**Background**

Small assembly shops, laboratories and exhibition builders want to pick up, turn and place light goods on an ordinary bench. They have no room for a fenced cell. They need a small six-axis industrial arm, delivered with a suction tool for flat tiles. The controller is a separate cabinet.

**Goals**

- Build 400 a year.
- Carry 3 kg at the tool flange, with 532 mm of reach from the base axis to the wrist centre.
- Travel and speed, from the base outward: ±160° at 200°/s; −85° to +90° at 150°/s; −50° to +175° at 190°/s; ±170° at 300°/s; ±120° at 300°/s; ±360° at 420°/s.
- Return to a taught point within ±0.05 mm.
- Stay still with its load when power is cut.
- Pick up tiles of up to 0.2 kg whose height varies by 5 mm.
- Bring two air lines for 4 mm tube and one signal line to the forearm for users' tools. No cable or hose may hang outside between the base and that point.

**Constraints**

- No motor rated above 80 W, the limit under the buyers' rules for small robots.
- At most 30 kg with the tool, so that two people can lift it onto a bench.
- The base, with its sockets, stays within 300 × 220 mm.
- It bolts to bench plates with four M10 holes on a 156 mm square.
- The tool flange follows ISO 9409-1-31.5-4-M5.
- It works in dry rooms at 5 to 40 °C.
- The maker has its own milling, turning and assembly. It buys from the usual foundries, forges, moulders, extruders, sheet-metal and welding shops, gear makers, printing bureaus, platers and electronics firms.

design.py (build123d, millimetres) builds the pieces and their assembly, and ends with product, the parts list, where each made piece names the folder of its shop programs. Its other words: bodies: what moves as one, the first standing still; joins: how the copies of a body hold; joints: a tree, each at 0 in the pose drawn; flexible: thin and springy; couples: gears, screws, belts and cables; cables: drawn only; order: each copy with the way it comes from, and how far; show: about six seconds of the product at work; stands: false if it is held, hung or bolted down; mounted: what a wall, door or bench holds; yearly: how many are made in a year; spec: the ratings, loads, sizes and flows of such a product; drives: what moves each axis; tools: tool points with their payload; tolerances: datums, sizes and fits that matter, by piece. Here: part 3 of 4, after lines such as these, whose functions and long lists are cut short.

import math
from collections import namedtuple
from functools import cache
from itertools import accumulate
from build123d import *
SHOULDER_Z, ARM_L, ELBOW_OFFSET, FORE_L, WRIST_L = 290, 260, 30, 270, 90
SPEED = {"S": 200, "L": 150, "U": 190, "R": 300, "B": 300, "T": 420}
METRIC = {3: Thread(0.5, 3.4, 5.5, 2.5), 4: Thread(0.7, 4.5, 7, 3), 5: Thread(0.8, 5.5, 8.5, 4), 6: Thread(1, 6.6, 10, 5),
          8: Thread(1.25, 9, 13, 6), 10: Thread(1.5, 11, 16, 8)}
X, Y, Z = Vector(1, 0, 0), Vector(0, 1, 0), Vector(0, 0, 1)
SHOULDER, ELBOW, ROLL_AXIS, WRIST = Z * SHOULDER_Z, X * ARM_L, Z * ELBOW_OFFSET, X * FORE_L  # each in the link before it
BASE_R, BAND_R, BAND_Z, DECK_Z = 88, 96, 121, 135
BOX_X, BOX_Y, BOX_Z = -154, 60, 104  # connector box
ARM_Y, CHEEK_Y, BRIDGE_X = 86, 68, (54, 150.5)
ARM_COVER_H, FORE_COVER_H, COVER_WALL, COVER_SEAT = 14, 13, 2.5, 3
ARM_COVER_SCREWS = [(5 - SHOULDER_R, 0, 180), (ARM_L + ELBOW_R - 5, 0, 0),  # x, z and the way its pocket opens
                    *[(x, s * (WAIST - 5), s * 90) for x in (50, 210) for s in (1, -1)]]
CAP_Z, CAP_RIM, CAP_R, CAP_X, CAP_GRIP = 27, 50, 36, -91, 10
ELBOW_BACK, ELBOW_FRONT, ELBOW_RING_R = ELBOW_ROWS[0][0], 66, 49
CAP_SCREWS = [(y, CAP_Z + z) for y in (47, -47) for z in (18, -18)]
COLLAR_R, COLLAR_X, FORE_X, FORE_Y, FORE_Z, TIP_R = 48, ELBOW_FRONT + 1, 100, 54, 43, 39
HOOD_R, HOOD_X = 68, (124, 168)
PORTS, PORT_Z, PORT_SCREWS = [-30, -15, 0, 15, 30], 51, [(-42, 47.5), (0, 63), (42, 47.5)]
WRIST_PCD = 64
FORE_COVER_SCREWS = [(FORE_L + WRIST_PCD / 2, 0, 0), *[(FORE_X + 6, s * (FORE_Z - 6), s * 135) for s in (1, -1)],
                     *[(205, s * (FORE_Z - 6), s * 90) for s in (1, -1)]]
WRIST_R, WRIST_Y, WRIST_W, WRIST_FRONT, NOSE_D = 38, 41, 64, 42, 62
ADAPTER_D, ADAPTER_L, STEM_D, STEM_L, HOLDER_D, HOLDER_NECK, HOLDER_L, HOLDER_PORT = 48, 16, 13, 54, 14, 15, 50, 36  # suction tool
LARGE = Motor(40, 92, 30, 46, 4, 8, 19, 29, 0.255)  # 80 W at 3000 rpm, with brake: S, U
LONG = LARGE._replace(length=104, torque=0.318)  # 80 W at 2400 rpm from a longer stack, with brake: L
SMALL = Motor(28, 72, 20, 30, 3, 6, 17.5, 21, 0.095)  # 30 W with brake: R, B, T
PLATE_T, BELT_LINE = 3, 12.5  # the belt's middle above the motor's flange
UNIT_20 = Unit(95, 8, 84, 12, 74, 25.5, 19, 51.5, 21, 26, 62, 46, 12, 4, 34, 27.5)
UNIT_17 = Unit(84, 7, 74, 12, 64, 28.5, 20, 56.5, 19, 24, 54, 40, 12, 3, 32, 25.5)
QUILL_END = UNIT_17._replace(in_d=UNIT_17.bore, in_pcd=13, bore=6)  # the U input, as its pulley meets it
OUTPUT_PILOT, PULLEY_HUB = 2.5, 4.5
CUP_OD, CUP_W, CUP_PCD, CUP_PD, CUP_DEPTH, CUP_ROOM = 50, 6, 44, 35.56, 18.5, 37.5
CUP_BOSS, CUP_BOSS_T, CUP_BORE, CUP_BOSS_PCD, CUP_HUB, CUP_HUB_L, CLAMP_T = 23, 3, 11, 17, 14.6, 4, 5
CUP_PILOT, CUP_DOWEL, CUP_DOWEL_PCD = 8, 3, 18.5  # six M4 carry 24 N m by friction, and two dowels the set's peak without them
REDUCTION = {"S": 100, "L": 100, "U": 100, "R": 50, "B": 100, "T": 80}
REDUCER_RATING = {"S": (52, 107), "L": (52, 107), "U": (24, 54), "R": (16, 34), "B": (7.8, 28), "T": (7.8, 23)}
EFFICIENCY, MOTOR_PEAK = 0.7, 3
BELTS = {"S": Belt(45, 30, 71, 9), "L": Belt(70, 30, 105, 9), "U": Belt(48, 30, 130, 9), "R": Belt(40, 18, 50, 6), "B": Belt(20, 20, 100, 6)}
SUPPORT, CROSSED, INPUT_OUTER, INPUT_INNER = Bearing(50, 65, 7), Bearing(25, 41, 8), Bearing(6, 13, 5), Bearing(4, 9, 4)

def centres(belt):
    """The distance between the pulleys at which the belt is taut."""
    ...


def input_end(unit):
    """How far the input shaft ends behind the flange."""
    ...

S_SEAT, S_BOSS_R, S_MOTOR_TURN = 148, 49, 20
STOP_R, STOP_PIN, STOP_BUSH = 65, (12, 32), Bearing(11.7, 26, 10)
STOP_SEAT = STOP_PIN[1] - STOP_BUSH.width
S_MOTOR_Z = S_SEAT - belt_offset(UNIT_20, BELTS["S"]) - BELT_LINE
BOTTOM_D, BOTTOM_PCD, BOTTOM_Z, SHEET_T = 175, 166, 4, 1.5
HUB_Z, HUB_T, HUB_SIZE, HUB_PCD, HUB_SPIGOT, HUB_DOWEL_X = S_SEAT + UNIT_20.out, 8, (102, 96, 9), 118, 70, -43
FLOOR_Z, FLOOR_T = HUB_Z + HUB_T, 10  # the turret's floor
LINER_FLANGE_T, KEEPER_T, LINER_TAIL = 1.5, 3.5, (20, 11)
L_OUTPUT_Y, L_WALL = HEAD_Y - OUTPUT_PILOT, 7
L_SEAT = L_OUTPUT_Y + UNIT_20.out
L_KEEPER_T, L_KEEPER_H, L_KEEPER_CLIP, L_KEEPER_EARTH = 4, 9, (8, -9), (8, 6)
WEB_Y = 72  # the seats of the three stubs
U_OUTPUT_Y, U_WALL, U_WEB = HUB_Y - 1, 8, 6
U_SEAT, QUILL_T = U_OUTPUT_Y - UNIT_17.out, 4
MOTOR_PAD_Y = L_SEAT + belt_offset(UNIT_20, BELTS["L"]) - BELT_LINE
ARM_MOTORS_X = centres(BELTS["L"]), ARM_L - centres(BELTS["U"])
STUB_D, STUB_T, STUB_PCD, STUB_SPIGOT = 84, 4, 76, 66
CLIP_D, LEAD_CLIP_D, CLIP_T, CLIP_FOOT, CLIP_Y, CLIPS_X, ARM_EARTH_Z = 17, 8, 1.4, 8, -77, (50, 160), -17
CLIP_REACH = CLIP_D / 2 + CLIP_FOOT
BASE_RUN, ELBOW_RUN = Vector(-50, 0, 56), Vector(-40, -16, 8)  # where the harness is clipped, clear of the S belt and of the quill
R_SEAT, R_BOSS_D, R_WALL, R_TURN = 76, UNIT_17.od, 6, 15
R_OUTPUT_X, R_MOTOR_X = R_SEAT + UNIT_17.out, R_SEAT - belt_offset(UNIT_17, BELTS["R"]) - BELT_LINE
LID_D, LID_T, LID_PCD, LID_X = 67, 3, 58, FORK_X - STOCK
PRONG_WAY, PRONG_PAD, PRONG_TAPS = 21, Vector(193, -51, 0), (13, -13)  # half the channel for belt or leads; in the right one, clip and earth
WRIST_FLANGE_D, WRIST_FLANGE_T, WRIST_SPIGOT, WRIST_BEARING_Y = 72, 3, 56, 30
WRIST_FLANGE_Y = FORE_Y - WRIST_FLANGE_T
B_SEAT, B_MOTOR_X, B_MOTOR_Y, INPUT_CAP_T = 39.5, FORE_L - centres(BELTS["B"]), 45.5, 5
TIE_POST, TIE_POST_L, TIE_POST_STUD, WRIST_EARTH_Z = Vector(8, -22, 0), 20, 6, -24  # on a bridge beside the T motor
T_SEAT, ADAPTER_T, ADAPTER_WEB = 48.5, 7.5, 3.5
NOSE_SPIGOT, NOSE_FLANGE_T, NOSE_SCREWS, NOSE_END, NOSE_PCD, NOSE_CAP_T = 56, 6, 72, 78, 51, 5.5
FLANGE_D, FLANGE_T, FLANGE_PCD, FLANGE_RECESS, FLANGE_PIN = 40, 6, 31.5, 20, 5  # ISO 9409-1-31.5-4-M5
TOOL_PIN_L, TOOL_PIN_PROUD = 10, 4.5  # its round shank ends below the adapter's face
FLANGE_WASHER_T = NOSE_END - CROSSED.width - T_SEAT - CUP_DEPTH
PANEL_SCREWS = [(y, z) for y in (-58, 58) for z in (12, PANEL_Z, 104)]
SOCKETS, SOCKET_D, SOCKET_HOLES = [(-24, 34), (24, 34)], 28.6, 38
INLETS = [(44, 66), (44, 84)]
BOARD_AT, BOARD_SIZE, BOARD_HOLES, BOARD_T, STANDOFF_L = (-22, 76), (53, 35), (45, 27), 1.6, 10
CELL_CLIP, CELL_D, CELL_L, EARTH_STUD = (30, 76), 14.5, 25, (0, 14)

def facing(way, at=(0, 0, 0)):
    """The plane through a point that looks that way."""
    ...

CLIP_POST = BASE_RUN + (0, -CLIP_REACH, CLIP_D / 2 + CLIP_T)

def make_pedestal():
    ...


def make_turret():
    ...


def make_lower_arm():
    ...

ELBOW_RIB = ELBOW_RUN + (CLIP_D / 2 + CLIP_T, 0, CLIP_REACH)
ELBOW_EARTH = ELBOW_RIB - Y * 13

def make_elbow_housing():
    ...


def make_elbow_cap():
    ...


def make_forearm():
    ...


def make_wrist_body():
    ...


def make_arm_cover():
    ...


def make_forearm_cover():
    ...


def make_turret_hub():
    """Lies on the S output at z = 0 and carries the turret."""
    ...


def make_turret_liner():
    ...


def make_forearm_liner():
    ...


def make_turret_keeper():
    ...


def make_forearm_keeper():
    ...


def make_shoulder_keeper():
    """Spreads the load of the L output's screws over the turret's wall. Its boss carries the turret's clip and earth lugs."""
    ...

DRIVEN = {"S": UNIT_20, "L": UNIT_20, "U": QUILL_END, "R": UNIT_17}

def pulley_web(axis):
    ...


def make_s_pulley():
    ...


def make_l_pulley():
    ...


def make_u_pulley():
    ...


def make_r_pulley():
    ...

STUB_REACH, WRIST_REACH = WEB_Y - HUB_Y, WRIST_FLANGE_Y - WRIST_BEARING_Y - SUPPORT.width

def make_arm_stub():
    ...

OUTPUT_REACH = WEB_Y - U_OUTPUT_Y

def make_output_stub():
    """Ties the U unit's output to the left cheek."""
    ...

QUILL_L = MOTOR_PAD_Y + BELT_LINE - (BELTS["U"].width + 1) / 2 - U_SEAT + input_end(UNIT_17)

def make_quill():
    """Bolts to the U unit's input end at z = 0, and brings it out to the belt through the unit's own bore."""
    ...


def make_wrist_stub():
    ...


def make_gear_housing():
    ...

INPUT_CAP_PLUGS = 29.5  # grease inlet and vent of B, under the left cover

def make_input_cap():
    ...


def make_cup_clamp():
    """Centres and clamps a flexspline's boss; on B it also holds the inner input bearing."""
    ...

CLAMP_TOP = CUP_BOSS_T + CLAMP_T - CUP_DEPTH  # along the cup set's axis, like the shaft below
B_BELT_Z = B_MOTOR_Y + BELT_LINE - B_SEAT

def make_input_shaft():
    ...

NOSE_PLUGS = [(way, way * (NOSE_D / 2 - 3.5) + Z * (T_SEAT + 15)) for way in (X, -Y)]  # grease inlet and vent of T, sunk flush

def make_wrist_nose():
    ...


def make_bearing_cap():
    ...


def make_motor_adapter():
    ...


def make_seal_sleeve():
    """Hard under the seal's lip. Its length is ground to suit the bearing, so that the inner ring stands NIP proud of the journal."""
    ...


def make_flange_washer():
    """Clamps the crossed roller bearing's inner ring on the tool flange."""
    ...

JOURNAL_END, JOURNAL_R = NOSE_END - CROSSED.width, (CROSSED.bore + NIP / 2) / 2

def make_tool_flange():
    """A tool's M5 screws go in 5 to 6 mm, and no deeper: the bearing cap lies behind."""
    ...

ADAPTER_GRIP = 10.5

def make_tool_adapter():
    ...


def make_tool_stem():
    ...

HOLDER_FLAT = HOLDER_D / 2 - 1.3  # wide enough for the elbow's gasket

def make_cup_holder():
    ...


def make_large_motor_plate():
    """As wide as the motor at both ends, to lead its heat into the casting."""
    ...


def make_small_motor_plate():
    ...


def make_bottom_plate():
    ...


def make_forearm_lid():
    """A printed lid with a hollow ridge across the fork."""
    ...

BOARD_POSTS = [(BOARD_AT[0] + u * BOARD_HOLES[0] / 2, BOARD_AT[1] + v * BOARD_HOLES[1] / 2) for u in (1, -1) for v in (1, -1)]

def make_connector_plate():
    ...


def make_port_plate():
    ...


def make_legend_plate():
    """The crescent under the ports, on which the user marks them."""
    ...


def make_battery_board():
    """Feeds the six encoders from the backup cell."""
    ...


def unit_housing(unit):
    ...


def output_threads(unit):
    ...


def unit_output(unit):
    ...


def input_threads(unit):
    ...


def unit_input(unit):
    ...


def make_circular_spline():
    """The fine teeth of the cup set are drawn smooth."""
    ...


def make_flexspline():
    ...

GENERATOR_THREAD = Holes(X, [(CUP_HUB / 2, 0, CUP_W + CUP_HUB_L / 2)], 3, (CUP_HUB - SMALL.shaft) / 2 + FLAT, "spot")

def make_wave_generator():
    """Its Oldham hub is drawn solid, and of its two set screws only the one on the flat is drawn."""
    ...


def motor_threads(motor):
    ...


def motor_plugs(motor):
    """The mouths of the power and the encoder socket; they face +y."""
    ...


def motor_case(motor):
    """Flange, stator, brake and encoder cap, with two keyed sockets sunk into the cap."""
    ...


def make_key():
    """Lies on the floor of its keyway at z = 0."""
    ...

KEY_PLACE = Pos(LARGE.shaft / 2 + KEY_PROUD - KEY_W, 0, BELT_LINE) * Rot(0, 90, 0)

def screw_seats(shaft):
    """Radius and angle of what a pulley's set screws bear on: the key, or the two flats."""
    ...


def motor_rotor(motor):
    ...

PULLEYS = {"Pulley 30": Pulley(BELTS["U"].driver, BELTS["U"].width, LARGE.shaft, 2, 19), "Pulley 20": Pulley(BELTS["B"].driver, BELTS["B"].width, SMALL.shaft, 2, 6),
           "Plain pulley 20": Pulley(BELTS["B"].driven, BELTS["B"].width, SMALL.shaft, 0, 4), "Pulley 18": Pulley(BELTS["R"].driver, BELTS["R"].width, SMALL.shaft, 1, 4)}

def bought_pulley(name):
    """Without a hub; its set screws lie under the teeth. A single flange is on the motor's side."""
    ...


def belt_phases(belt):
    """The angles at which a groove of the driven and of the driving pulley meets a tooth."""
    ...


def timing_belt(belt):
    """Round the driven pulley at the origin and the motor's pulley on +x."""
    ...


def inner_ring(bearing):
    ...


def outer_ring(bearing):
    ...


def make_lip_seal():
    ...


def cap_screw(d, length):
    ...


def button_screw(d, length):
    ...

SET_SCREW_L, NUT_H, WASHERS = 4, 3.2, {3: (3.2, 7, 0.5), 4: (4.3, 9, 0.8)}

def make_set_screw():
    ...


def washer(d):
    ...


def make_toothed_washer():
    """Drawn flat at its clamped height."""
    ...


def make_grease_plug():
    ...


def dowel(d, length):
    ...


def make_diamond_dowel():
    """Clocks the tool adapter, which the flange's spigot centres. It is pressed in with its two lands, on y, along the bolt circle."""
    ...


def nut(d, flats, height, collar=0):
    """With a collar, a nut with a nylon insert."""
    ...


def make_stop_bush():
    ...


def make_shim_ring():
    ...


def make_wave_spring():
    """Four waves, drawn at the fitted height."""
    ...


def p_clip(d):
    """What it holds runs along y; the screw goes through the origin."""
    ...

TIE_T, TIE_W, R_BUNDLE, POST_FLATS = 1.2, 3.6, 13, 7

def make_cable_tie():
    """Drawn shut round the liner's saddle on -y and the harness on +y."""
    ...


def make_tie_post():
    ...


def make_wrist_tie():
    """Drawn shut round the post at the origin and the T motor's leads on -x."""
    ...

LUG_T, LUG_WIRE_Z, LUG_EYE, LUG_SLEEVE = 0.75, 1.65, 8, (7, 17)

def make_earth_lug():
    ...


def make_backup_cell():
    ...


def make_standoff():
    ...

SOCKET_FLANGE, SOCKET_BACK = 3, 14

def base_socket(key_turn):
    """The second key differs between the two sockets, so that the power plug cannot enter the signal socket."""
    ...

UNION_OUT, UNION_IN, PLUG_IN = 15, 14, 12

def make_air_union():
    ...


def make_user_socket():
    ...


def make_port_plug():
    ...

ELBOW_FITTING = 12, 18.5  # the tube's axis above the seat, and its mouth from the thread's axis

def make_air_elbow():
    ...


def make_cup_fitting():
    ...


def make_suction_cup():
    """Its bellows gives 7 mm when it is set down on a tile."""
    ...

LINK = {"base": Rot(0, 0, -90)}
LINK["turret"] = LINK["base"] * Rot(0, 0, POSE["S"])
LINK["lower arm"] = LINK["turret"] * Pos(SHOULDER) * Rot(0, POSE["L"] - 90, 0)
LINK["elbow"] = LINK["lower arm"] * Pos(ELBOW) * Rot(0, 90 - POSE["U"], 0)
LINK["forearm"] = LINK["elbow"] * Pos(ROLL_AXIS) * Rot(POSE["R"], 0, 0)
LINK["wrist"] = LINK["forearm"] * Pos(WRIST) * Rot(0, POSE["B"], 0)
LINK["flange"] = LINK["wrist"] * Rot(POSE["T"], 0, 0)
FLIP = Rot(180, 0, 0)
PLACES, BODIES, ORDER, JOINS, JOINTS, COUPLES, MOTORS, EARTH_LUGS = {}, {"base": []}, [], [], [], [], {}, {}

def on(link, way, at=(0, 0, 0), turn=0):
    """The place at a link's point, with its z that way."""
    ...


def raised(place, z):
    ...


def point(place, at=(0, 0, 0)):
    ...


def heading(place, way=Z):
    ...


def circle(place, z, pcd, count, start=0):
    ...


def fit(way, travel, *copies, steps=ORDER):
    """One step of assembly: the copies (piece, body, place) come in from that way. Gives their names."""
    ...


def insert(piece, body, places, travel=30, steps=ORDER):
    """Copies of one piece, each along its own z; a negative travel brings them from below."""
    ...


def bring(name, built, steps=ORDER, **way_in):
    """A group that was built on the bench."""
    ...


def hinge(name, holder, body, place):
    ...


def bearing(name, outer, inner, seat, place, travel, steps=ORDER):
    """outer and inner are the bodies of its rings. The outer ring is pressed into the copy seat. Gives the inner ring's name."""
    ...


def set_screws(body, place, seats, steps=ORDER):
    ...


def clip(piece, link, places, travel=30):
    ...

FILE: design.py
def bond(link, place, turns, travel=30, steps=ORDER):
    """A link's earth screw, on a bare machined face: a lug for the wire that comes, and one for the wire that goes on."""
    EARTH_LUGS[link] = [raised(place, WASHERS[4][2] + k * LUG_T) * Rot(0, 0, turn) for k, turn in enumerate(turns)]
    insert("Toothed washer", link, [place], travel, steps)
    for lug in EARTH_LUGS[link]:
        insert("Earth lug M4", link, [lug], travel, steps)
    insert(f"Button screw M4x{6 + 2 * len(turns)}", link, [raised(EARTH_LUGS[link][-1], LUG_T)], travel, steps)


def input_hinge(axis, holder, ratio, *between):
    """A reducer's input, which turns on the link that carries its belt."""
    joint, body = next(j for j in JOINTS if j["name"] == axis), axis + " input"
    JOINTS.append({"name": body, "type": "hinge", "on": holder, "moves": body, "at": joint["at"], "axis": joint["axis"]})
    COUPLES.append({"follows": body, "drive": axis, "ratio": ratio, "between": between, "unit": True})


def hollow_reducer(axis, size, holder, follower, housing, output, belt, way, steps=ORDER):
    """A hollow unit gets its pulley on the bench and goes in as one."""
    unit, built, body = DRIVEN[axis], [], axis + " input"
    pulley = belt * Rot(0, 0, belt_phases(BELTS[axis])[0])
    pulley = raised(pulley * FLIP if heading(belt).dot(heading(housing)) > 0 else pulley, -(BELTS[axis].width + 1) / 2)
    _, disc, shaft = fit(Z, 0, (f"Reducer {size} housing", holder, housing), (f"Reducer {size} output", follower, output),
                         (f"Reducer {size} input", body, raised(pulley * FLIP, input_end(unit))), steps=built)
    insert(axis + " pulley", body, [pulley], steps=built)
    insert(f"Screw M3x{pulley_web(axis) + 4}", body, circle(pulley, pulley_web(axis), unit.in_pcd, 6), steps=built)
    bring(axis + " reducer", built, steps, from_=way, travel=90)
    input_hinge(axis, holder, REDUCTION[axis] * (1 if axis == "L" else -1), shaft, disc)  # on L the housing turns round the output


def belt_drive(axis, name, motor, holder, belt, driven, from_behind=False, turn=0, steps=ORDER, **way_in):
    """A motor gets its plate and pulley on the bench, then its slot screws and its belt. turn says where its sockets face."""
    built, body, d, wheel = [], axis + " rotor", motor.screw, f"Pulley {BELTS[axis].driver}"
    flange, keyed = belt * Pos(centres(BELTS[axis]), 0, -BELT_LINE), motor.shaft == LARGE.shaft
    case, rotor = flange * Rot(0, 0, turn), flange * Rot(0, 0, belt_phases(BELTS[axis])[1])
    MOTORS[axis] = motor, holder, case, fit(Z, 0, (name + " motor case", holder, case), (name + " motor rotor", body, rotor), steps=built)
    insert("Large motor plate" if keyed else "Small motor plate", holder, [flange], steps=built)
    insert(f"Screw M{d}x{2 * d + 2}", holder, circle(flange, PLATE_T, motor.pcd, 2, 45), steps=built)
    if keyed:
        insert("Key", body, [rotor * KEY_PLACE], 10, built)
    pulley, = insert(wheel, body, [raised(rotor, BELT_LINE)], steps=built)
    set_screws(body, raised(rotor, BELT_LINE), screw_seats(motor.shaft), built)
    if PULLEYS[wheel].flanges == 1:  # the belt hangs on the driven pulley, and the open end of the motor's pulley enters its slack loop
        insert(axis + " belt", holder, [belt], -110, steps)
    bring(axis + " motor", built, steps, **way_in)
    slots = circle(flange * FLIP, 0, 2 * motor.ear, 2, 90) if from_behind else circle(flange, PLATE_T, 2 * motor.ear, 2, 90)
    insert(f"Washer M{d}", holder, slots, steps=steps)
    insert(f"Screw M{d}x{2 * d + 4}", holder, [raised(slot, WASHERS[d][2]) for slot in slots], steps=steps)
    if PULLEYS[wheel].flanges == 2:
        fit(Z, 0, (axis + " belt", holder, belt), steps=steps)
        steps[-1]["in_place"] = "wound"  # laid loose round the motor's pulley, then slid onto the plain one before the motor is drawn back
    hinge(body, holder, body, flange)
    COUPLES.append({"follows": body, "drive": axis + " input", "between": [pulley, driven], "belt": axis + " belt-1"})


def support(holder, casting, at):
    """The right cheek runs on a hollow stub, which the harness passes. Only the reducer locates the joint along its axis."""
    cheek = on("lower arm", -Y, at - Y * WEB_Y)
    bearing("Support bearing", holder, "lower arm", casting, raised(cheek, -STUB_REACH - SUPPORT.width), 50)
    insert("Wave spring", "lower arm", [raised(cheek, -STUB_REACH)], 50)
    insert("Arm stub", "lower arm", [cheek * FLIP], -50)
    insert("Screw M4x12", "lower arm", circle(cheek, STUB_T, STUB_PCD, 6, 30))


hinge("S", "base", "turret", on("turret", Z, Z * S_SEAT))
hinge("L", "turret", "lower arm", on("lower arm", Y))
hinge("U", "lower arm", "elbow", on("elbow", -Y))
hinge("R", "elbow", "forearm", on("forearm", X, X * R_SEAT))
hinge("B", "forearm", "wrist", on("wrist", Y))
hinge("T", "wrist", "flange", on("flange", X, X * NOSE_END))


def build_s_axis():
    insert("Pedestal", "base", [LINK["base"]])
    seat, hub, built = on("base", Z, Z * S_SEAT), on("turret", Z, Z * HUB_Z), []
    belt = on("base", Z, Z * (S_MOTOR_Z + BELT_LINE), S_MOTOR_TURN)
    hollow_reducer("S", 20, "base", "turret", seat, on("turret", Z, Z * S_SEAT), belt, Z)
    insert("Screw M3x14", "base", circle(seat, UNIT_20.flange, UNIT_20.pcd, UNIT_20.count))
    pin, = insert("Stop pin", "base", [on("base", Z, (-STOP_R, 0, DECK_Z - STOP_SEAT))])
    JOINS.extend([[pin, "Pedestal-1", "press"], [*insert("Stop bush", "base", [on("base", Z, (-STOP_R, 0, DECK_Z))]), pin, "press"]])
    insert("Turret hub", "turret", [hub], steps=built)
    pressed = [*insert("Turret liner", "turret", [raised(hub, HUB_T - 1)], 85, built),
               *insert("Dowel 6x16", "turret", [hub * Pos(HUB_DOWEL_X, 0, 0)], steps=built)]
    JOINS.extend([name, "Turret hub-1", "press"] for name in pressed)
    bring("turret hub", built, from_=Z, travel=90)
    insert("Turret keeper", "turret", [raised(hub, HUB_T - 1)])
    insert("Screw M4x16", "turret", circle(hub, HUB_T - 1 + KEEPER_T, UNIT_20.out_pcd, UNIT_20.out_count))
    insert("Turret", "turret", [LINK["turret"]], 70)
    insert("Screw M6x20", "turret", circle(hub * FLIP, OUTPUT_PILOT, HUB_PCD, 4, 45), 200)
    belt_drive("S", "Large", LARGE, "base", belt, "S pulley-1", True, from_=-Z, travel=130)

def build_l_axis():
    fit(Z, 150, ("Lower arm", "lower arm", LINK["lower arm"]))
    left, output = on("lower arm", Y), on("turret", -Y, SHOULDER + Y * L_SEAT)
    belt = raised(left, MOTOR_PAD_Y + BELT_LINE)
    hollow_reducer("L", 20, "lower arm", "turret", on("lower arm", -Y, Y * L_SEAT), output, belt, heading(left))
    insert("Screw M3x14", "lower arm", circle(left, L_SEAT, UNIT_20.pcd, UNIT_20.count), 60)
    plate = raised(output, UNIT_20.out + L_WALL)
    insert("Shoulder keeper", "turret", [plate], 140)
    insert("Screw M4x16", "turret", circle(plate, L_KEEPER_T, UNIT_20.out_pcd, UNIT_20.out_count), 140)
    bond("turret", plate * Pos(*L_KEEPER_EARTH, L_KEEPER_H), (90, -20), 140)
    clip("Cable clip", "turret", [plate * Pos(*L_KEEPER_CLIP, L_KEEPER_H)], 140)
    support("turret", "Turret-1", Vector())
    belt_drive("L", "Long", LONG, "lower arm", belt, "L pulley-1", from_=heading(left), travel=120)


def build_r_drive(steps):
    """It goes into the elbow housing on the bench, where the belt is seen and felt through both open side bores."""
    seat, belt = on("elbow", X, ROLL_AXIS + X * R_SEAT, R_TURN), on("elbow", X, ROLL_AXIS + X * (R_MOTOR_X + BELT_LINE), 90)
    hollow_reducer("R", "17-50", "elbow", "forearm", seat, on("forearm", X, X * R_SEAT), belt, heading(seat), steps)
    insert("Screw M3x14", "elbow", circle(seat, UNIT_17.flange, UNIT_17.pcd, UNIT_17.count), steps=steps)
    way_out = [heading(LINK["elbow"], move) for move in (-Z, -X, -Z * 1.3, -X * 7, -Z * 5, -X * 110)]
    belt_drive("R", "Small", SMALL, "elbow", belt, "R pulley-1", True, 180, steps, path=way_out)


def build_u_axis():
    """The unit's housing lies in the elbow and its output is tied to the lower arm, so it gears one turn more than its name."""
    built, seat, cheek = [], on("elbow", Y, Y * U_SEAT), on("lower arm", Y, ELBOW + Y * WEB_Y)
    belt = on("lower arm", Y, ELBOW + Y * (MOTOR_PAD_Y + BELT_LINE), 180)
    wheel = raised(belt, -(BELTS["U"].width + 1) / 2) * Rot(0, 0, belt_phases(BELTS["U"])[0])
    quill = raised(wheel, -QUILL_L)
    insert("Elbow housing", "elbow", [LINK["elbow"]], steps=built)
    build_r_drive(built)
    housing, _, shaft = fit(heading(seat), 70, ("Reducer 17 housing", "elbow", seat), ("Reducer 17 output", "lower arm", raised(cheek, U_SEAT - WEB_Y)),
                            ("Reducer 17 input", "U input", raised(quill, input_end(UNIT_17))), steps=built)
    insert("Screw M3x14", "elbow", circle(seat, UNIT_17.flange, UNIT_17.pcd, UNIT_17.count), 40, built)
    bring("elbow", built, from_=heading(LINK["lower arm"], X), travel=160)
    insert("Output stub", "lower arm", [cheek * FLIP], -50)
    insert("Screw M3x10", "lower arm", circle(cheek, U_WEB - OUTPUT_REACH, UNIT_17.out_pcd, UNIT_17.out_count), 45)
    insert("Screw M4x12", "lower arm", circle(cheek, STUB_T, STUB_PCD, 6, 30))
    insert("Quill", "U input", [quill], -190)
    insert("Screw M3x8", "U input", circle(quill * FLIP, QUILL_T, UNIT_17.in_pcd, 6), 100)
    pulley, = insert("U pulley", "U input", [wheel])
    insert("Screw M3x14", "U input", circle(wheel, pulley_web("U"), QUILL_END.in_pcd, 6))
    input_hinge("U", "lower arm", REDUCTION["U"] + 1, shaft, housing)
    support("elbow", "Elbow housing-1", ELBOW)
    belt_drive("U", "Large", LARGE, "lower arm", belt, pulley, from_=heading(cheek), travel=120)


def build_r_axis():
    built, root = [], on("forearm", X, X * (R_OUTPUT_X + R_WALL))
    insert("Forearm", "forearm", [LINK["forearm"]], steps=built)
    JOINS.append([*insert("Forearm liner", "forearm", [root], 280, built), "Forearm-1", "press"])
    bring("forearm", built, from_=heading(root), travel=90)
    insert("Forearm keeper", "forearm", [root], 230)
    insert("Screw M3x14", "forearm", circle(root, KEEPER_T, UNIT_17.out_pcd, UNIT_17.out_count), 230)
    JOINS.append([*fit(Z, 0, ("Cable tie", "forearm", raised(root, (KEEPER_T + LINER_TAIL[1]) / 2))), "Forearm liner-1", "tie"])
    ORDER[-1]["in_place"] = "tied"
    lid = on("forearm", X, X * LID_X)
    insert("Forearm lid", "forearm", [lid], 130)
    insert("Button screw M3x8", "forearm", circle(lid, LID_T, LID_PCD, 4, 45))


def build_b_axis():
    built, left, right = [], on("forearm", Y, WRIST), on("forearm", -Y, WRIST)
    insert("Wrist body", "wrist", [LINK["wrist"]], steps=built)
    dowels = insert("Dowel 3x8", "wrist", circle(on("wrist", Y), B_SEAT - CUP_DEPTH - 5.2, CUP_DOWEL_PCD, 2, 90), steps=built)
    JOINS.extend([name, "Wrist body-1", "press"] for name in dowels)
    bond("wrist", on("wrist", -Y, TIE_POST + Z * WRIST_EARTH_Z), (120,), steps=built)
    insert("Tie post", "wrist", [on("wrist", -Y, TIE_POST)], steps=built)
    for side in (left, right):
        bearing("Support bearing", "wrist", "forearm", "Wrist body-1", raised(side, WRIST_BEARING_Y), 30, built)
    bring("wrist", built, from_=heading(LINK["forearm"], X), travel=100)
    insert("Shim ring", "forearm", [raised(right, WRIST_BEARING_Y + SUPPORT.width)])
    for side, stub in ((left, "Gear housing"), (right, "Wrist stub")):
        insert(stub, "forearm", [raised(side, WRIST_FLANGE_Y) * FLIP], -40)
        insert("Screw M3x10", "forearm", circle(side, FORE_Y, WRIST_PCD, 6, 30))

    spline, cup, belt = raised(left, B_SEAT), on("wrist", Y, Y * B_SEAT), on("forearm", Y, WRIST + Y * (B_MOTOR_Y + BELT_LINE), 180)
    insert("B circular spline", "forearm", [spline])
    insert("B flexspline", "wrist", [cup], 50)
    clamp, = insert("Cup clamp", "wrist", [raised(cup, CLAMP_TOP - CLAMP_T)], 50)
    insert("Screw M4x14", "wrist", circle(cup, CLAMP_TOP, CUP_BOSS_PCD, 6), 50)
    bearing("Inner input bearing", "wrist", "B input", clamp, raised(cup, CLAMP_TOP - INPUT_INNER.width), 40)
    built, shaft = [], spline * Rot(0, 0, belt_phases(BELTS["B"])[0] - 90)
    cap, = insert("Input cap", "forearm", [raised(spline, CUP_W)], steps=built)
    race = bearing("Outer input bearing", "forearm", "B input", cap, raised(spline, CUP_W + 1), -20, built)
    JOINS.append([race, *insert("Input shaft", "B input", [shaft], -30, built), "press"])
    insert("B wave generator", "B input", [raised(shaft, CUP_W) * FLIP], steps=built)
    set_screws("B input", raised(shaft, -CUP_HUB_L / 2), screw_seats(SMALL.shaft)[:1], built)
    bring("B input shaft", built, from_=heading(left), travel=50)
    insert("Screw M3x16", "forearm", circle(spline, CUP_W + INPUT_CAP_T, CUP_PCD, 6))
    insert("Grease plug", "forearm", circle(spline, CUP_W + INPUT_CAP_T, INPUT_CAP_PLUGS, 2, 90))
    pulley, = insert("Plain pulley 20", "B input", [raised(shaft, B_BELT_Z)])
    set_screws("B input", raised(shaft, B_BELT_Z), screw_seats(SMALL.shaft))
    input_hinge("B", "forearm", -REDUCTION["B"], "B wave generator-1", "B flexspline-1")
    belt_drive("B", "Small", SMALL, "forearm", belt, pulley, turn=90, from_=heading(left), travel=100)


def build_t_axis():
    """The T drive is built as a cartridge and screwed to the wrist body."""
    cartridge, cap, drive, nose, flange = [], [], [], on("wrist", X), on("flange", X)
    forward, motor_z = heading(nose), T_SEAT - CUP_W - ADAPTER_T
    insert("Wrist nose", "wrist", [nose], steps=cartridge)
    race = bearing("Crossed roller bearing", "wrist", "flange", "Wrist nose-1", raised(nose, JOURNAL_END), 20, cartridge)
    insert("Bearing cap", "wrist", [raised(nose, NOSE_END)], steps=cap)
    JOINS.append([*insert("Lip seal", "wrist", [raised(nose, NOSE_END + 0.5)], -15, cap), "Bearing cap-1", "press"])
    bring("bearing cap", cap, cartridge, from_=forward, travel=20)
    insert("Screw M3x8", "wrist", circle(nose, NOSE_END + NOSE_CAP_T - 3, NOSE_PCD, 6), steps=cartridge)
    insert("Seal sleeve", "flange", [raised(flange, NOSE_END)], steps=cartridge)
    JOINS.append([race, *insert("Tool flange", "flange", [flange], steps=cartridge), "press"])
    dowels = insert("Dowel 3x10", "flange", circle(flange, JOURNAL_END - 5.8, CUP_DOWEL_PCD, 2, 90), -45, cartridge)
    JOINS.extend([name, "Tool flange-1", "press"] for name in dowels)
    insert("Flange washer", "flange", [raised(flange, JOURNAL_END - FLANGE_WASHER_T)], -45, cartridge)
    spline, cup = raised(nose, T_SEAT) * FLIP, raised(flange, T_SEAT) * FLIP
    insert("T circular spline", "wrist", [spline], steps=cartridge)
    insert("T flexspline", "flange", [cup], 45, cartridge)
    insert("Cup clamp", "flange", [raised(cup, CLAMP_TOP - CLAMP_T)], 45, cartridge)
    insert("Screw M4x16", "flange", circle(cup, CLAMP_TOP, CUP_BOSS_PCD, 6), 45, cartridge)
    case = raised(nose, motor_z) * Rot(0, 0, 90)
    MOTORS["T"] = SMALL, "wrist", case, fit(Z, 0, ("Small motor case", "wrist", case), ("Small motor rotor", "T rotor", case), steps=drive)
    insert("Motor adapter", "wrist", [raised(nose, motor_z)], steps=drive)
    insert("Screw M3x8", "wrist", circle(case, ADAPTER_WEB, SMALL.pcd, 4, 45), steps=drive)
    generator = raised(case, T_SEAT - motor_z) * FLIP
    insert("T wave generator", "T rotor", [generator], -30, drive)
    set_screws("T rotor", raised(generator, CUP_W + CUP_HUB_L / 2), screw_seats(SMALL.shaft)[:1], drive)
    bring("T motor", drive, cartridge, from_=-forward, travel=40)
    insert("Screw M3x20", "wrist", circle(spline, CUP_W + ADAPTER_T, CUP_PCD, 6), steps=cartridge)
    for way, at in NOSE_PLUGS:
        insert("Grease plug", "wrist", [nose * facing(way, at).location], steps=cartridge)
    bring("T cartridge", cartridge, from_=forward, travel=90)
    insert("Screw M4x12", "wrist", circle(nose, WRIST_FRONT + NOSE_FLANGE_T, NOSE_SCREWS, 4, 45))
    hinge("T rotor", "wrist", "T rotor", case)
    COUPLES.append({"follows": "T rotor", "drive": "T", "ratio": -REDUCTION["T"], "between": ["T wave generator-1", "T flexspline-1"], "unit": True})


PANEL = on("base", X, X * (BOX_X - PLATE_T))
BOARD = PANEL * Pos(*BOARD_AT, PLATE_T + STANDOFF_L)
CELL = PANEL * Pos(CELL_CLIP[0] - CELL_D / 2 - CLIP_FOOT, CELL_CLIP[1], PLATE_T + CELL_D / 2 + CLIP_T) * Rot(-90, 0, 0)
SOCKET_END = PLATE_T + SOCKET_FLANGE + SOCKET_BACK
BASE_LUGS = EARTH_LUGS["base"] = [PANEL * Location((*EARTH_STUD, PLATE_T + NUT_H + k * LUG_T), turn) for k, turn in enumerate((180, 90))]
PORT_PLACES = [on("forearm", X, (HOOD_X[1] + PLATE_T, y, PORT_Z)) for y in PORTS]


def build_wiring_and_covers():
    built, outside = [], lambda spots: [PANEL * Pos(*at) * FLIP for at in spots]
    insert("Connector plate", "base", [PANEL], steps=built)
    for name, at in zip(("Power socket", "Signal socket"), SOCKETS):  # from behind, so that the harness comes off the plate whole
        back = PANEL * Pos(*at, PLATE_T + SOCKET_FLANGE)
        insert(name, "base", [back * FLIP], -30, built)
        insert("Button screw M3x6", "base", circle(back, 0, SOCKET_HOLES, 4, 45), steps=built)
    insert("Air union", "base", outside(INLETS), steps=built)
    insert("Bulkhead nut", "base", [PANEL * Location((*at, PLATE_T), 30) for at in INLETS], steps=built)
    insert("Standoff", "base", [PANEL * Pos(*at, PLATE_T) for at in BOARD_POSTS], steps=built)
    insert("Button screw M3x8", "base", outside(BOARD_POSTS), steps=built)
    insert("Battery board", "base", [BOARD], steps=built)
    insert("Button screw M3x6", "base", [PANEL * Pos(*at, PLATE_T + STANDOFF_L + BOARD_T) for at in BOARD_POSTS], steps=built)
    insert("Button screw M4x12", "base", outside([CELL_CLIP]), steps=built)
    holder, = insert("Cell clip", "base", [PANEL * Pos(*CELL_CLIP, PLATE_T)], steps=built)
    JOINS.append([*insert("Backup cell", "base", [CELL], steps=built), holder, "clamp"])
    insert("Lock nut", "base", [PANEL * Pos(*CELL_CLIP, PLATE_T + 2 * CLIP_T)], steps=built)
    for piece, place in (("Button screw M4x16", *outside([EARTH_STUD])), ("Earth nut", PANEL * Pos(*EARTH_STUD, PLATE_T)), *[("Earth lug M4", lug) for lug in BASE_LUGS],
                         ("Washer M4", raised(BASE_LUGS[1], LUG_T)), ("Lock nut", raised(BASE_LUGS[1], LUG_T + WASHERS[4][2]))):
        insert(piece, "base", [place], steps=built)
    bring("connector plate", built, from_=-heading(PANEL), travel=50)
    insert("Button screw M4x10", "base", outside(PANEL_SCREWS))
    bottom, post = on("base", -Z, Z * BOTTOM_Z), on("base", -Z, CLIP_POST, 90)
    clip("Cable clip", "base", [post], 80)
    insert("Bottom plate", "base", [bottom])
    insert("Button screw M3x8", "base", circle(bottom, SHEET_T, BOTTOM_PCD, 4, 45))

    clip("Cable clip", "lower arm", [on("lower arm", -Y, (x, CLIP_Y, CLIP_REACH), 90) for x in CLIPS_X])
    bond("lower arm", on("lower arm", -Y, (CLIPS_X[1], CLIP_Y, ARM_EARTH_Z)), (180, 0))
    bond("elbow", on("elbow", -X, ELBOW_EARTH), (235, 285), 50)
    clip("Cable clip", "elbow", [on("elbow", -X, ELBOW_RIB, 270)], 50)
    clip("Lead clip", "forearm", [on("forearm", -Y, PRONG_PAD + Z * PRONG_TAPS[0], 90)])
    bond("forearm", on("forearm", -Y, PRONG_PAD + Z * PRONG_TAPS[1]), (180, 0))
    JOINS.append([*fit(Z, 0, ("Wrist tie", "wrist", raised(on("wrist", -Y, TIE_POST), TIE_POST_L - TIE_W))), "Tie post-1", "tie"])
    ORDER[-1]["in_place"] = "tied"
    ports = on("forearm", X, X * HOOD_X[1])
    insert("Port plate", "forearm", [ports])
    insert("Button screw M3x8", "forearm", [ports * Pos(*at, PLATE_T) for at in PORT_SCREWS])
    insert("Port plug", "forearm", PORT_PLACES[:2])
    insert("User socket", "forearm", PORT_PLACES[2:3])
    insert("Air union", "forearm", PORT_PLACES[3:])
    JOINS.append([*fit(heading(ports), 40, ("Legend plate", "forearm", on("forearm", Z, Z * FORE_Z))), "Forearm-1", "glue"])

    fit(heading(LINK["elbow"], -X), 8, ("Elbow cap", "elbow", LINK["elbow"]))
    insert("Screw M3x16", "elbow", [on("elbow", -X, (ELBOW_BACK - CAP_GRIP, y, z)) for y, z in CAP_SCREWS], 20)
    for way in (Y, -Y):
        for cover, link, y, screws, size in (("Arm cover", "lower arm", ARM_Y, ARM_COVER_SCREWS, "M4x10"), ("Forearm cover", "forearm", FORE_Y, FORE_COVER_SCREWS, "M3x8")):
            insert(cover, link, [on(link, way, way * y)])
            for x, z, _ in screws:  # the one at the wrist passes through the stub's flange
                insert("Button screw " + ("M3x12" if link == "forearm" and x > FORE_L else size), link, [on(link, way, Vector(x, 0, z) + way * (y + COVER_SEAT))])


HOLDER = on("flange", X, X * (WRIST_L + ADAPTER_L + STEM_L), -20)
AIR_ELBOW = HOLDER * Plane((-HOLDER_FLAT, 0, HOLDER_PORT), x_dir=-Z, z_dir=-X).location


def build_tool():
    built, face = [], on("flange", X, X * WRIST_L)
    adapter, = insert("Tool adapter", "flange", [face], steps=built)
    JOINS.append([*insert("Dowel 5x10", "flange", circle(face, -TOOL_PIN_PROUD, FLANGE_PCD, 1), -20, built), adapter, "press"])
    bring("tool adapter", built, from_=heading(face), travel=30)
    insert("Screw M5x16", "flange", circle(face, ADAPTER_GRIP, FLANGE_PCD, 4, 45))
    insert("Tool stem", "flange", [raised(face, ADAPTER_L)])
    insert("Cup holder", "flange", [HOLDER])
    insert("Air elbow", "flange", [AIR_ELBOW])
    fit(heading(HOLDER), 20, *[(piece, "flange", raised(HOLDER, HOLDER_L)) for piece in ("Cup fitting", "Suction cup")])


for stage in (build_s_axis, build_l_axis, build_u_axis, build_r_axis, build_b_axis, build_t_axis, build_wiring_and_covers, build_tool):
    stage()

# ================================================================ harness
# A power lead is six loose ETFE cores of 0.3 mm2, 1.2 across, in a thin braid. Encoder and user leads are screened ETFE pairs; the earth wire is 1.25 mm2.
POWER_D, SIGNAL_D, AIR_D, EARTH_D = 4, 3.5, 4, 2
# The leads are threaded with bare crimp contacts, and their keyed housings are clipped on after. The bundle is taped up to the size of each clip,
# and the earth wires are laced to it there. Between clips the lines lie loose and greased; they fill 56% of the S liner and 38% of the R liner.
# A service loop lies in the connector box, and the forearm's lines part at plugs behind the elbow cap. They are drawn short and unbroken
RUN_Y, PRONG_RUN_Y = CLIP_Y - CLIP_T - CLIP_D / 2, -FORE_Y - 5
TURRET_RUN = SHOULDER + (L_KEEPER_CLIP[0] - CLIP_REACH, L_OUTPUT_Y - L_WALL - L_KEEPER_H - CLIP_T - CLIP_D / 2, L_KEEPER_CLIP[1])
PRONG_RUN = PRONG_PAD + (0, -CLIP_T - LEAD_CLIP_D / 2, PRONG_TAPS[0] - CLIP_FOOT - LEAD_CLIP_D / 2)
WRIST_RUN = Y * (TIE_POST.Y - TIE_POST_L + TIE_W)


def clipped(link, at, way):
    return [(link, Vector(at) + way * 6 * s, way) for s in (-1, 1)]


# The middle of the bundle, from clip to clip: link, point and heading. Each span crosses one joint, on its axis, and has a bow for slack.
S_SPAN = [*clipped("base", BASE_RUN, X), ("base", BASE_RUN + X * 18, X), ("base", (0, 0, 88), Z), ("turret", (0, 0, FLOOR_Z + 15), Z), *clipped("turret", TURRET_RUN, Z)]
L_SPAN = [("turret", SHOULDER + (-6, -13, 18), -Y), ("lower arm", (0, RUN_Y + 24, 0), -Y), ("lower arm", (24, RUN_Y, 0), X), *clipped("lower arm", (CLIPS_X[0], RUN_Y, 0), X)]
U_SPAN = [*clipped("lower arm", (CLIPS_X[1], RUN_Y, 0), X), ("lower arm", (ARM_L - 24, RUN_Y, 0), X), ("lower arm", (ARM_L, RUN_Y + 22, 0), Y),
          ("elbow", (-26, -38.5, 1), Vector(-10, 1, 7)), *clipped("elbow", ELBOW_RUN, Y)]
R_SPAN = [("elbow", (-58, 14, 0), Y - X * 6), ("elbow", (-75, 10, 16), Z * 2 - Y), ("elbow", (-57, 0, ELBOW_OFFSET), X), ("forearm", (R_OUTPUT_X + R_WALL + LINER_TAIL[1] - 2, 0, 0), X)]
TRUNK = S_SPAN + L_SPAN + U_SPAN + R_SPAN
AT_TURRET, AT_WAIST, AT_ELBOW, AT_FOREARM = accumulate(map(len, (S_SPAN, L_SPAN, U_SPAN, R_SPAN)))
OUTER_LAY, ROLL_LAY = (CLIP_D - POWER_D) / 2, (R_BUNDLE - POWER_D) / 2


def waypoints(*points):
    return [[link, point(LINK[link], at), heading(LINK[link], way.normalized())] for link, at, way in points]


def strand(count, lay, roll_lay=None):
    """One line's points along the trunk. lay is its radius and angle in the bundle, and roll_lay the same in the thinner bundle through R."""
    points, last, up = [], heading(LINK["base"], X), Z
    for k, (link, at, way) in enumerate(waypoints(*TRUNK[:count])):
        if last.cross(way).length > 0.01:
            up = up.rotate(Axis((0, 0, 0), last.cross(way)), last.get_angle(way))
        radius, angle = lay if k < AT_ELBOW else roll_lay
        points.append([link, at + up.rotate(Axis((0, 0, 0), way), angle) * radius, way])
        last = way
    return points


def from_panel(at, depth, radius=0, angle=0):
    return [["base", point(PANEL, Vector(*at, depth) + Y.rotate(Axis.Z, angle) * radius), heading(PANEL)]]


def motor_cables(axis, count, angles, branch, roll_angles=(0, 0)):
    """The power lead, from the first socket, and the encoder lead, from the second. branch gives the points after the trunk for side 1 or -1."""
    motor, link, case, _ = MOTORS[axis]
    return [{"d": d, "finish": finish, "through": [*from_panel(socket, SOCKET_END, OUTER_LAY + 3, angle), *strand(count, (OUTER_LAY, angle), (ROLL_LAY, roll_angle)),
                                                   *waypoints(*branch(side)), [link, point(case, plug), heading(case, -Y)]]}
            for d, socket, finish, angle, roll_angle, side, plug
            in zip((POWER_D, SIGNAL_D), SOCKETS, ("orange plastic", "green plastic"), angles, roll_angles, (1, -1), motor_plugs(motor))]


def port_line(start, d, finish, lay, roll_angle, k):
    return {"d": d, "finish": finish, "through": [*start, *strand(AT_FOREARM, lay, (ROLL_LAY, roll_angle)),
                                                  *waypoints(("forearm", (133, PORTS[k] / 2, PORT_Z / 2), Vector(8, PORTS[k], PORT_Z))),
                                                  ["forearm", point(PORT_PLACES[k], -Z * UNION_IN), heading(PORT_PLACES[k])]]}


def lead(finish, start, way, middle, across, end):
    """A wire behind the connector plate, which lands square on its terminal."""
    return {"d": 1.4, "finish": finish, "through": [["base", start, way], ["base", point(PANEL, middle), heading(PANEL, across.normalized())], ["base", end, -heading(PANEL)]]}


def lug_mouth(link, sense):
    """Where an earth wire comes into a link's first lug (-1), or leaves its second (1)."""
    lug = EARTH_LUGS[link][sense > 0]
    return [[link, point(lug, (LUG_SLEEVE[1] + x, 0, LUG_WIRE_Z)), heading(lug, X * sense)] for x in (-4, 0)][::sense]


def earth_wire(*through):
    return {"d": EARTH_D, "finish": "yellow plastic", "through": through}


CELL_PINS, FEED_PINS = [(14, 7), (14, 5)], [(14, -5), (14, -7)]  # plus and minus of the board's two plugs
EARTH = strand(AT_FOREARM, (2.7, 270), (0, 0))

# Supply rails, all from the controller's cabinet, whose two-channel stop circuit cuts the first two:
#   200 V three-phase from six servo amplifiers, 2.8 A peak on S, L, U and 1.3 A on R, B, T: first base socket, one orange cable a motor, with earth
#   24 V, 0.25 A from a brake output for each axis: a pair in the same orange cable; B and T share one 0 V pin, which fills the socket's 36
#   5 V, 0.15 A and serial data for each absolute encoder: second base socket, one green cable a motor
#   24 V, 0.5 A and signals for the user's tool: second base socket, grey cable to the socket on the forearm
#   3.6 V, 0.2 mA from the backup cell: red and black leads through the battery board to the encoder cables at the second socket
#   earth: first base socket to a stud on the connector plate, and yellow wires from there to a screw in each link in turn, 0.03 ohm to the wrist
# The arm has no fan, stop button or other sensor. Two blue tubes carry air or vacuum from the base to the forearm.
CABLES = [
    *motor_cables("S", 0, (36, 0), lambda s: [("base", (-70, 20 - 12 * s, 28), X * 3 + Y), ("base", (14, 55 + 5 * s, 20), X)]),
    *motor_cables("L", AT_WAIST, (72, 108), lambda s: [("lower arm", (ARM_MOTORS_X[0] + 2 + 5 * s, -62, -16), Y * 2 - Z), ("lower arm", (ARM_MOTORS_X[0] + 7 * s, -34, -31), Y)]),
    *motor_cables("U", AT_WAIST, (144, 180), lambda s: [("lower arm", (ARM_MOTORS_X[1] - 6 - 5 * s, -62, 16), Y * 2 + Z + X), ("lower arm", (ARM_MOTORS_X[1] - 7 * s, -22, 31), Y)]),
    *motor_cables("R", AT_ELBOW, (216, 252), lambda s: [("elbow", (-41 + 2 * s, 28, 40), Z)]),
    *motor_cables("B", AT_FOREARM, (288, 324), lambda s: [("forearm", (129, -18, 4 * s), X - Y * 4), ("forearm", (B_MOTOR_X - 2, -45, 4 * s), X),
                                                          ("forearm", (B_MOTOR_X + 10, -46, 4 * s), X), ("forearm", (B_MOTOR_X + 24, -32.5, 4 * s), Y)], (240, 291)),
    *motor_cables("T", AT_FOREARM, (0, 36), lambda s: [("forearm", (129, -28, 10 * s), -Y), ("forearm", (150, PRONG_RUN.Y, 2 * s), X), *clipped("forearm", PRONG_RUN + Z * 1.9 * s, X),
                                                       ("forearm", (FORE_L - 16, PRONG_RUN_Y, 2 * s), X), ("wrist", WRIST_RUN + Z * 1.9 * s, Y)], (343, 86)),
    port_line(from_panel(SOCKETS[1], SOCKET_END), SIGNAL_D, "grey plastic", (2.9, 90), 137, 2),
    *[port_line(from_panel(inlet, UNION_IN), AIR_D, "blue plastic", (2.4, angle), roll_angle, k) for inlet, angle, roll_angle, k in zip(INLETS, (0, 180), (34, 189), (3, 4))],
    *[lead(finish, point(CELL, Z * CELL_L / 2 * s), heading(CELL) * s, (6, CELL_CLIP[1] + 15 * s, 30), Z - X - Y * s, point(BOARD, (*pin, BOARD_T)))
      for finish, s, pin in zip(("red plastic", "black plastic"), (1, -1), CELL_PINS)],
    *[lead(finish, point(BOARD, (*pin, BOARD_T)), heading(PANEL), (6 + s, 54 + s, 38), X - Y, point(PANEL, (SOCKETS[1][0] - 4 + s, SOCKETS[1][1] + 3, SOCKET_END)))
      for finish, s, pin in zip(("red plastic", "black plastic"), (1, -1), FEED_PINS)],
    earth_wire(*from_panel(SOCKETS[0], SOCKET_END), ["base", point(PANEL, (-32, 24, 36)), heading(PANEL, -Y)], ["base", point(PANEL, (-36, 15, 22)), -heading(PANEL)],
               *lug_mouth("base", -1)),
    earth_wire(*lug_mouth("base", 1), *from_panel((0, 44), 22), *EARTH[:AT_TURRET], *waypoints(("turret", SHOULDER + (-10, 15, 22), Z), ("turret", SHOULDER + (-1, 15, 32), X)),
               *lug_mouth("turret", -1)),
    earth_wire(*lug_mouth("turret", 1), *waypoints(("turret", SHOULDER + (33, 13, -16), -Z), ("turret", SHOULDER + (12, 9, -36), -X)), *EARTH[AT_TURRET - 2:AT_WAIST],
               *lug_mouth("lower arm", -1)),
    earth_wire(*lug_mouth("lower arm", 1), *EARTH[AT_WAIST + 2:AT_WAIST + 4], *waypoints(("elbow", (-10, -37, 30), Z), ("elbow", (-21, -41, 50), -X)), *lug_mouth("elbow", -1)),
    earth_wire(*lug_mouth("elbow", 1), *waypoints(("elbow", (-41, -25, 50), -X), ("elbow", (-48, -33, 22), -Z)), *EARTH[AT_ELBOW - 2:],
               *waypoints(("forearm", (127, -30, -15), -Y), ("forearm", (150, PRONG_RUN.Y + 3, PRONG_TAPS[1]), X)), *lug_mouth("forearm", -1)),
    earth_wire(*lug_mouth("forearm", 1), *waypoints(("forearm", (FORE_L - 16, PRONG_RUN_Y, -5), X), ("wrist", WRIST_RUN - X * 2.8, Y)), *lug_mouth("wrist", -1)),
    {"d": 4, "finish": "#d8432a plastic",  # the tool's tube hangs free round the wrist
     "through": [["forearm", point(PORT_PLACES[4], Z * UNION_OUT), heading(PORT_PLACES[4])],
                 *waypoints(("forearm", (236, 17, 56), Vector(10, -5, 0)), ("forearm", (281, -15, 55), Vector(10, -6, -4)), ("wrist", (11, -53, 43), Vector(10, -3, -3)),
                            ("wrist", (52, -52, 15), Vector(10, 1, -8)), ("wrist", (108, -46, -19), Vector(10, 1, 0))),
                 ["flange", point(AIR_ELBOW, (ELBOW_FITTING[1], 0, ELBOW_FITTING[0])), heading(HOLDER)]]},
]


def copies(name, piece):
    return [place * piece for place in PLACES[name]]


if __name__ == "__main__":
    assembly = Compound(children=[
        *copies("Pedestal", make_pedestal()),  # Pedestal
        *copies("Turret", make_turret()),  # Turret
        *copies("Lower arm", make_lower_arm()),  # Lower arm
        *copies("Elbow housing", make_elbow_housing()),  # Elbow housing
        *copies("Elbow cap", make_elbow_cap()),  # Elbow cap
        *copies("Forearm", make_forearm()),  # Forearm
        *copies("Wrist body", make_wrist_body()),  # Wrist body
        *copies("Arm cover", make_arm_cover()),  # Arm cover
        *copies("Forearm cover", make_forearm_cover()),  # Forearm cover
        *copies("Turret hub", make_turret_hub()),  # Turret hub
        *copies("Turret liner", make_turret_liner()),  # Turret liner
        *copies("Forearm liner", make_forearm_liner()),  # Forearm liner
        *copies("Turret keeper", make_turret_keeper()),  # Turret keeper
        *copies("Shoulder keeper", make_shoulder_keeper()),  # Shoulder keeper
        *copies("Forearm keeper", make_forearm_keeper()),  # Forearm keeper
        *copies("S pulley", make_s_pulley()),  # S pulley
        *copies("L pulley", make_l_pulley()),  # L pulley
        *copies("U pulley", make_u_pulley()),  # U pulley
        *copies("Quill", make_quill()),  # Quill
        *copies("Output stub", make_output_stub()),  # Output stub
        *copies("R pulley", make_r_pulley()),  # R pulley
        *copies("Input cap", make_input_cap()),  # Input cap
        *copies("Motor adapter", make_motor_adapter()),  # Motor adapter
        *copies("Wrist stub", make_wrist_stub()),  # Wrist stub
        *copies("Gear housing", make_gear_housing()),  # Gear housing
        *copies("Wrist nose", make_wrist_nose()),  # Wrist nose
        *copies("Bearing cap", make_bearing_cap()),  # Bearing cap
        *copies("Arm stub", make_arm_stub()),  # Arm stub
        *copies("Cup clamp", make_cup_clamp()),  # Cup clamp
        *copies("Input shaft", make_input_shaft()),  # Input shaft
        *copies("Flange washer", make_flange_washer()),  # Flange washer
        *copies("Tool flange", make_tool_flange()),  # Tool flange
        *copies("Seal sleeve", make_seal_sleeve()),  # Seal sleeve
        *copies("Tool adapter", make_tool_adapter()),  # Tool adapter
        *copies("Tool stem", make_tool_stem()),  # Tool stem
        *copies("Cup holder", make_cup_holder()),  # Cup holder
        *copies("Large motor plate", make_large_motor_plate()),  # Large motor plate
        *copies("Small motor plate", make_small_motor_plate()),  # Small motor plate
        *copies("Bottom plate", make_bottom_plate()),  # Bottom plate
        *copies("Connector plate", make_connector_plate()),  # Connector plate
        *copies("Forearm lid", make_forearm_lid()),  # Forearm lid
        *copies("Port plate", make_port_plate()),  # Port plate
        *copies("Legend plate", make_legend_plate()),  # Legend plate
        *copies("Battery board", make_battery_board()),  # Battery board
        *copies("Reducer 20 housing", unit_housing(UNIT_20)),  # Reducer 20 housing
        *copies("Reducer 20 output", unit_output(UNIT_20)),  # Reducer 20 output
        *copies("Reducer 20 input", unit_input(UNIT_20)),  # Reducer 20 input
        *copies("Reducer 17 housing", unit_housing(UNIT_17)),  # Reducer 17 housing
        *copies("Reducer 17 output", unit_output(UNIT_17)),  # Reducer 17 output
        *copies("Reducer 17 input", unit_input(UNIT_17)),  # Reducer 17 input
        *copies("Reducer 17-50 housing", unit_housing(UNIT_17)),  # Reducer 17-50 housing
        *copies("Reducer 17-50 output", unit_output(UNIT_17)),  # Reducer 17-50 output
        *copies("Reducer 17-50 input", unit_input(UNIT_17)),  # Reducer 17-50 input
        *copies("B circular spline", make_circular_spline()),  # B circular spline

        *copies("B flexspline", make_flexspline()),  # B flexspline
        *copies("B wave generator", make_wave_generator()),  # B wave generator
        *copies("T circular spline", make_circular_spline()),  # T circular spline
        *copies("T flexspline", make_flexspline()),  # T flexspline
        *copies("T wave generator", make_wave_generator()),  # T wave generator
        *copies("Large motor case", motor_case(LARGE)),  # Large motor case
        *copies("Large motor rotor", motor_rotor(LARGE)),  # Large motor rotor
        *copies("Long motor case", motor_case(LONG)),  # Long motor case
        *copies("Long motor rotor", motor_rotor(LONG)),  # Long motor rotor
        *copies("Small motor case", motor_case(SMALL)),  # Small motor case
        *copies("Small motor rotor", motor_rotor(SMALL)),  # Small motor rotor
        *copies("Key", make_key()),  # Key
        *copies("Plain pulley 20", bought_pulley("Plain pulley 20")),  # Plain pulley 20
        *copies("Pulley 30", bought_pulley("Pulley 30")),  # Pulley 30
        *copies("Pulley 20", bought_pulley("Pulley 20")),  # Pulley 20
        *copies("Pulley 18", bought_pulley("Pulley 18")),  # Pulley 18
        *copies("S belt", timing_belt(BELTS["S"])),  # S belt
        *copies("L belt", timing_belt(BELTS["L"])),  # L belt
        *copies("U belt", timing_belt(BELTS["U"])),  # U belt
        *copies("R belt", timing_belt(BELTS["R"])),  # R belt
        *copies("B belt", timing_belt(BELTS["B"])),  # B belt
        *copies("Support bearing outer ring", outer_ring(SUPPORT)),  # Support bearing outer ring
        *copies("Support bearing inner ring", inner_ring(SUPPORT)),  # Support bearing inner ring
        *copies("Crossed roller bearing outer ring", outer_ring(CROSSED)),  # Crossed roller bearing outer ring
        *copies("Crossed roller bearing inner ring", inner_ring(CROSSED)),  # Crossed roller bearing inner ring
        *copies("Outer input bearing outer ring", outer_ring(INPUT_OUTER)),  # Outer input bearing outer ring
        *copies("Outer input bearing inner ring", inner_ring(INPUT_OUTER)),  # Outer input bearing inner ring
        *copies("Inner input bearing outer ring", outer_ring(INPUT_INNER)),  # Inner input bearing outer ring
        *copies("Inner input bearing inner ring", inner_ring(INPUT_INNER)),  # Inner input bearing inner ring
        *copies("Lip seal", make_lip_seal()),  # Lip seal
        *copies("Wave spring", make_wave_spring()),  # Wave spring
        *copies("Shim ring", make_shim_ring()),  # Shim ring
        *copies("Grease plug", make_grease_plug()),  # Grease plug
        *copies("Stop bush", make_stop_bush()),  # Stop bush
        *copies("Cable clip", p_clip(CLIP_D)),  # Cable clip
        *copies("Lead clip", p_clip(LEAD_CLIP_D)),  # Lead clip
        *copies("Cell clip", p_clip(CELL_D)),  # Cell clip
        *copies("Cable tie", make_cable_tie()),  # Cable tie
        *copies("Wrist tie", make_wrist_tie()),  # Wrist tie
        *copies("Tie post", make_tie_post()),  # Tie post
        *copies("Toothed washer", make_toothed_washer()),  # Toothed washer
        *copies("Earth lug M4", make_earth_lug()),  # Earth lug M4
        *copies("Backup cell", make_backup_cell()),  # Backup cell
        *copies("Standoff", make_standoff()),  # Standoff
        *copies("Power socket", base_socket(110)),  # Power socket
        *copies("Signal socket", base_socket(250)),  # Signal socket
        *copies("Air union", make_air_union()),  # Air union
        *copies("User socket", make_user_socket()),  # User socket
        *copies("Port plug", make_port_plug()),  # Port plug
        *copies("Air elbow", make_air_elbow()),  # Air elbow
        *copies("Cup fitting", make_cup_fitting()),  # Cup fitting
        *copies("Suction cup", make_suction_cup()),  # Suction cup
        *copies("Set screw", make_set_screw()),  # Set screw
        *copies("Earth nut", nut(4, 7, NUT_H)),  # Earth nut
        *copies("Lock nut", nut(4, 7, NUT_H, 1.8)),  # Lock nut
        *copies("Bulkhead nut", nut(8, 13, 4)),  # Bulkhead nut
        *copies("Stop pin", dowel(*STOP_PIN)),  # Stop pin
        *copies("Dowel 3x8", dowel(3, 8)),  # Dowel 3x8
        *copies("Dowel 3x10", dowel(3, 10)),  # Dowel 3x10
        *copies("Dowel 5x10", make_diamond_dowel()),  # Dowel 5x10
        *copies("Dowel 6x16", dowel(6, 16)),  # Dowel 6x16
        *copies("Washer M3", washer(3)),  # Washer M3
        *copies("Washer M4", washer(4)),  # Washer M4
        *copies("Screw M3x8", cap_screw(3, 8)),  # Screw M3x8
        *copies("Screw M3x10", cap_screw(3, 10)),  # Screw M3x10
        *copies("Screw M3x14", cap_screw(3, 14)),  # Screw M3x14
        *copies("Screw M3x16", cap_screw(3, 16)),  # Screw M3x16
        *copies("Screw M3x20", cap_screw(3, 20)),  # Screw M3x20
        *copies("Screw M4x10", cap_screw(4, 10)),  # Screw M4x10
        *copies("Screw M4x12", cap_screw(4, 12)),  # Screw M4x12
        *copies("Screw M4x14", cap_screw(4, 14)),  # Screw M4x14
        *copies("Screw M4x16", cap_screw(4, 16)),  # Screw M4x16
        *copies("Screw M5x16", cap_screw(5, 16)),  # Screw M5x16
        *copies("Screw M6x20", cap_screw(6, 20)),  # Screw M6x20
        *copies("Button screw M3x6", button_screw(3, 6)),  # Button screw M3x6
        *copies("Button screw M3x8", button_screw(3, 8)),  # Button screw M3x8
        *copies("Button screw M3x12", button_screw(3, 12)),  # Button screw M3x12
        *copies("Button screw M4x8", button_screw(4, 8)),  # Button screw M4x8
        *copies("Button screw M4x10", button_screw(4, 10)),  # Button screw M4x10
        *copies("Button screw M4x12", button_screw(4, 12)),  # Button screw M4x12
        *copies("Button screw M4x16", button_screw(4, 16)),  # Button screw M4x16
    ])


# ================================================================ the product
def made(name, material, finish, **more):
    return {name: {"folder": name.lower().replace(" ", "_"), "material": material, "finish": finish, **more}}


def bought(name, sold_as, material, finish, grams, **more):
    return {name: {"bought": sold_as, "material": material, "finish": finish, "grams": grams, **more}}


def tapped(holes):
    return [{"male": False, "d": holes.d, "pitch": METRIC[holes.d].pitch, "from": Vector(spot), "to": Vector(spot) - holes.way * holes.depth} for spot in holes.spots]


def stud(d, tip, root=0, pitch=None):
    return [{"male": True, "d": d, "pitch": pitch or METRIC[d].pitch, "from": [0, 0, root], "to": [0, 0, tip]}]


def hollow_unit(size, unit, sold_as, grams):
    return {**bought(f"Reducer {size} housing", sold_as, "alloy steel", "grey steel", grams[0]),
            **bought(f"Reducer {size} output", sold_as, "bearing steel", "bright steel", grams[1], threads=tapped(output_threads(unit))),
            **bought(f"Reducer {size} input", sold_as, "alloy steel", "bright steel", grams[2], threads=tapped(input_threads(unit)))}


def cup_set(axis):
    sold_as = f"strain wave reducer, cup component set 14 with Oldham hub, {REDUCTION[axis]} to 1, 7.8 N m"
    return {**bought(axis + " circular spline", sold_as, "cast iron", "grey steel", 45), **bought(axis + " flexspline", sold_as, "alloy steel", "bright steel", 18),
            **bought(axis + " wave generator", sold_as, "bearing steel", "bright steel", 27, threads=tapped(GENERATOR_THREAD))}


def servo(name, motor, sold_as, grams):
    return {**bought(name + " motor case", sold_as, "aluminium", "black paint", grams[0], threads=tapped(motor_threads(motor))),
            **bought(name + " motor rotor", sold_as, "steel", "bright steel", grams[1])}


def rings(name, sold_as, grams):
    return {**bought(name + " outer ring", sold_as, "bearing steel", "ground steel", grams[0]), **bought(name + " inner ring", sold_as, "bearing steel", "ground steel", grams[1])}


def close_fit(d, z, size):
    """The tolerance grade of a bore or spigot on the piece's own axis."""
    return {"features": [{"at": Z * z, "d": d, "size": size}]}


def drive(axis):
    """What the motor gives through belt and reducer, or what the reducer bears if that is less."""
    motor, _, _, parts = MOTORS[axis]
    torque = motor.torque * REDUCTION[axis] * EFFICIENCY * (BELTS[axis].driven / BELTS[axis].driver if axis in BELTS else 1)
    rated, peak = REDUCER_RATING[axis]
    return {"joint": axis, "by": parts, "rated": round(min(torque, rated), 1), "peak": round(min(MOTOR_PEAK * torque, peak), 1), "speed": SPEED[axis], "brake": True}


# The foundry treats the A356 castings to T6. On them the keepers spread an output's screws to about 50 MPa, which even untreated metal bears.
IRON, CAST, ALUMINIUM, HARD_ALUMINIUM, STEEL, SHEET = "cast iron", "aluminium A356", "aluminium 6061-T6", "aluminium 7075-T6", "steel C45", "steel DC01"
BLUE, WHITE = "#2f559b paint", "#eeeae2 plastic"

product = {
    "name": "Six-axis bench robot, 3 kg, with suction tool",
    "yearly": 400,
    "pieces": {
        **made("Pedestal", IRON, BLUE),
        **made("Turret", CAST, BLUE),
        **made("Lower arm", CAST, BLUE),
        **made("Elbow housing", CAST, BLUE),
        **made("Elbow cap", CAST, BLUE),
        **made("Forearm", CAST, BLUE),
        **made("Wrist body", CAST, BLUE),
        **made("Arm cover", "ABS", WHITE),
        **made("Forearm cover", "ABS", WHITE),
        **made("Turret hub", HARD_ALUMINIUM, "aluminium"),
        **made("Turret liner", ALUMINIUM, "aluminium"),
